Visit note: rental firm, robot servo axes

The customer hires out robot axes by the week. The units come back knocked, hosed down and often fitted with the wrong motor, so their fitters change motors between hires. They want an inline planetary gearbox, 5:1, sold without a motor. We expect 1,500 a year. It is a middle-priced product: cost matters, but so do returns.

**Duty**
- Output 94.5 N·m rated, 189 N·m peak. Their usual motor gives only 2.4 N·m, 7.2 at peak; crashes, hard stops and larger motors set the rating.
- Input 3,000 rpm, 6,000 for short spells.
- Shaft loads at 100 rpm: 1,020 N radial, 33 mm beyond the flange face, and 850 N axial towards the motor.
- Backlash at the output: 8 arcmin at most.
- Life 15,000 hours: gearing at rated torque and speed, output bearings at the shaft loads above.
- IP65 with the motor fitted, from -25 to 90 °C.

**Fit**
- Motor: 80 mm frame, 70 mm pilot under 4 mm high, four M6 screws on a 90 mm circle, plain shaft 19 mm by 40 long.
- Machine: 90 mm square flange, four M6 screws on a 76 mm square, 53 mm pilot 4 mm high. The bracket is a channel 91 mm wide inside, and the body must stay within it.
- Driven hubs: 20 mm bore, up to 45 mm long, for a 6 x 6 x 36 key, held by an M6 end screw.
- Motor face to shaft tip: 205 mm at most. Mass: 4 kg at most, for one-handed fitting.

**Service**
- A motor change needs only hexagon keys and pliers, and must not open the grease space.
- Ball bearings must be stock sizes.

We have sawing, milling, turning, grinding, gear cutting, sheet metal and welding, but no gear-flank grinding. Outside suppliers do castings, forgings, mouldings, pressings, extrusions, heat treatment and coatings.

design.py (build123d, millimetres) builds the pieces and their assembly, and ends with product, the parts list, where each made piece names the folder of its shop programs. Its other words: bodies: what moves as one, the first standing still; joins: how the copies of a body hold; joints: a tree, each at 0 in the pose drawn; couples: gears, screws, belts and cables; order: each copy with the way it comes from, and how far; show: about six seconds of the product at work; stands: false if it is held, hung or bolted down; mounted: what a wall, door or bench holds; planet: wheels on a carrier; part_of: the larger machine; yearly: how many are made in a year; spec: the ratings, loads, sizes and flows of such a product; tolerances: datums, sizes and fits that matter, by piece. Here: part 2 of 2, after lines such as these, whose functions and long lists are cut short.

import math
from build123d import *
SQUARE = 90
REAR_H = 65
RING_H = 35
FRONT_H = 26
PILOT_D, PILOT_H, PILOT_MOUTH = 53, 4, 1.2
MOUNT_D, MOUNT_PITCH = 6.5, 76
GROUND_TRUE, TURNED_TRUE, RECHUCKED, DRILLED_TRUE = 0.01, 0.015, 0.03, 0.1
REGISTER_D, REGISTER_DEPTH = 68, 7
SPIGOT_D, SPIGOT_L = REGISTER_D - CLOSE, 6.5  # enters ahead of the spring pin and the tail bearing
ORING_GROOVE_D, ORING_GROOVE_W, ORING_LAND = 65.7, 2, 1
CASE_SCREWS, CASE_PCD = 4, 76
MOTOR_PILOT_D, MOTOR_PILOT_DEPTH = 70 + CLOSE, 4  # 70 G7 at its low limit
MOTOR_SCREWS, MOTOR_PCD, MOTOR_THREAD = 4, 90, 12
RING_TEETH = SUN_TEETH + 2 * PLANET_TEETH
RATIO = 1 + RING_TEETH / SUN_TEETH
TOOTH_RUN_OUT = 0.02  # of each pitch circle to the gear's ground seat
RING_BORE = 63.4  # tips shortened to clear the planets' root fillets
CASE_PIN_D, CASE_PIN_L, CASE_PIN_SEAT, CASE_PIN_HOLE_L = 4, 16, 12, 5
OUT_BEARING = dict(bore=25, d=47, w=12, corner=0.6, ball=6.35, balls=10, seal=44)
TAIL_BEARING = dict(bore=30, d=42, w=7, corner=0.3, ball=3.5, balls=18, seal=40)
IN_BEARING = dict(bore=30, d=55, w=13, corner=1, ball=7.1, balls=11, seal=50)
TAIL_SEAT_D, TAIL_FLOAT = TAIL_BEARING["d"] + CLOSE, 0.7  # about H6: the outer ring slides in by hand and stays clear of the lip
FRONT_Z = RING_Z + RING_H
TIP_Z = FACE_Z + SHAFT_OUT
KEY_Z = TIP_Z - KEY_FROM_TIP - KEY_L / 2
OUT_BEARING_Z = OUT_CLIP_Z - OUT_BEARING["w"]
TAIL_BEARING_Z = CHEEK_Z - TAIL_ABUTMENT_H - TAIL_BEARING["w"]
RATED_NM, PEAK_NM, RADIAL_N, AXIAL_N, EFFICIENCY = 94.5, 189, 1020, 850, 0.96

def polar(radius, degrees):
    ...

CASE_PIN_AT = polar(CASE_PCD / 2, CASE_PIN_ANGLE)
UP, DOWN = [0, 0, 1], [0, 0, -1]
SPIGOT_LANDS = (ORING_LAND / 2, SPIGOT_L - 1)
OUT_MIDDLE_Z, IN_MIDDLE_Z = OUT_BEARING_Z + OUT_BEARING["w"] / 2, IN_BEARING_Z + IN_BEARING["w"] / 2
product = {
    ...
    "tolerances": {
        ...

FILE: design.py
        "Ring gear": {"general": "ISO 2768-mK", "datums": [[*polar(CASE_PCD / 2, 30), RING_H], [REGISTER_D / 2, 0, RING_H - REGISTER_DEPTH / 2]], "features": [
            {"at": [REGISTER_D / 2, 0, RING_H - REGISTER_DEPTH / 2], "size": "H6", "ra": 0.8},
            {"at": [REGISTER_D / 2, 0, REGISTER_DEPTH / 2], "size": "H6", "position": GROUND_TRUE, "ra": 0.8},
            {"at": [*polar(CASE_PCD / 2, 30), 0], "place": 0.01},
            {"at": [*polar(RING_BORE / 2, 180 / RING_TEETH), RING_H / 2], "position": TOOTH_RUN_OUT},
            *[{"at": [*CASE_PIN_AT, z], "size": "H12", "position": DRILLED_TRUE} for z in (CASE_PIN_SEAT / 2, RING_H - CASE_PIN_SEAT / 2)]]},
        "Front housing": {"general": "ISO 2768-mK", "datums": [[*polar(CASE_PCD / 2, 45), 0], [SPIGOT_D / 2, 0, 1 - SPIGOT_L]], "features": [
            *[{"at": [SPIGOT_D / 2, 0, -h], "size": "js6"} for h in SPIGOT_LANDS],
            {"at": [PILOT_D / 2, 0, FRONT_H + PILOT_H / 2], "size": "h7", "position": RECHUCKED},
            *[{"at": [OUT_BEARING["d"] / 2, 0, OUT_BEARING_Z + h - FRONT_Z], "size": "JS7", "position": TURNED_TRUE, "ra": 0.8} for h in (ORING_LAND / 2, OUT_BEARING["w"] / 2)],
            {"at": [*CASE_PIN_AT, CASE_PIN_HOLE_L / 2], "size": "H12", "position": DRILLED_TRUE}]},
        "Rear housing": {"general": "ISO 2768-mK", "datums": [[CASE_PCD / 2, 0, REAR_H], [SPIGOT_D / 2, 0, REAR_H + SPIGOT_L - 1]], "features": [
            *[{"at": [SPIGOT_D / 2, 0, REAR_H + h], "size": "js6"} for h in SPIGOT_LANDS],
            *[{"at": [TAIL_SEAT_D / 2, 0, TAIL_BEARING_Z + h], "size": "JS6", "position": TURNED_TRUE, "ra": 0.8} for h in (ORING_LAND / 2, TAIL_BEARING["w"] / 2)],
            {"at": [IN_BEARING["d"] / 2, 0, IN_MIDDLE_Z], "size": "JS7", "position": TURNED_TRUE, "ra": 0.8},
            {"at": [*polar(MOTOR_PILOT_D / 2, 45), MOTOR_PILOT_DEPTH / 2], "size": "H7", "position": RECHUCKED},
            {"at": [*CASE_PIN_AT, REAR_H - CASE_PIN_HOLE_L / 2], "size": "H12", "position": DRILLED_TRUE}]},
    },
    "part_of": "servo axis of a robot",
    "stands": False,  # it works bolted on by its flange; on a bench it does stand on its motor face
    "mounted": ["Front housing-1"],
    "spec": {
        "size": [SQUARE, SQUARE, TIP_Z], "celsius": [-25, 90],
        "grams": 3500,
        "ip": 65,  # only with a motor sealed onto its face
        "rpm": 3000,  # at the input, and 6000 for short spells
        "mates": [["Rear housing-1", f"PCD {MOTOR_PCD}"], ["Front housing-1", f"holes {MOUNT_PITCH}"], ["Output shaft-1", "M6"]],
        # No motor comes with it: "rated" is the most that the input may be given
        "work": [{"drive": "input", "by": "motor", "out": "output", "travel": 360 / RATIO, "newtons": 1000 * RATED_NM, "rated": 1000 * PEAK_NM / RATIO / EFFICIENCY}],
        "loads": [
            {"joint": "output", "newton_metres": PEAK_NM},
            {"on": "Output shaft-1", "newtons": RADIAL_N, "way": [0, 1, 0], "at": [0, 0, KEY_Z]},
            {"on": "Output shaft-1", "newtons": AXIAL_N, "way": DOWN, "at": [0, 0, TIP_Z]},
        ],
    },
}
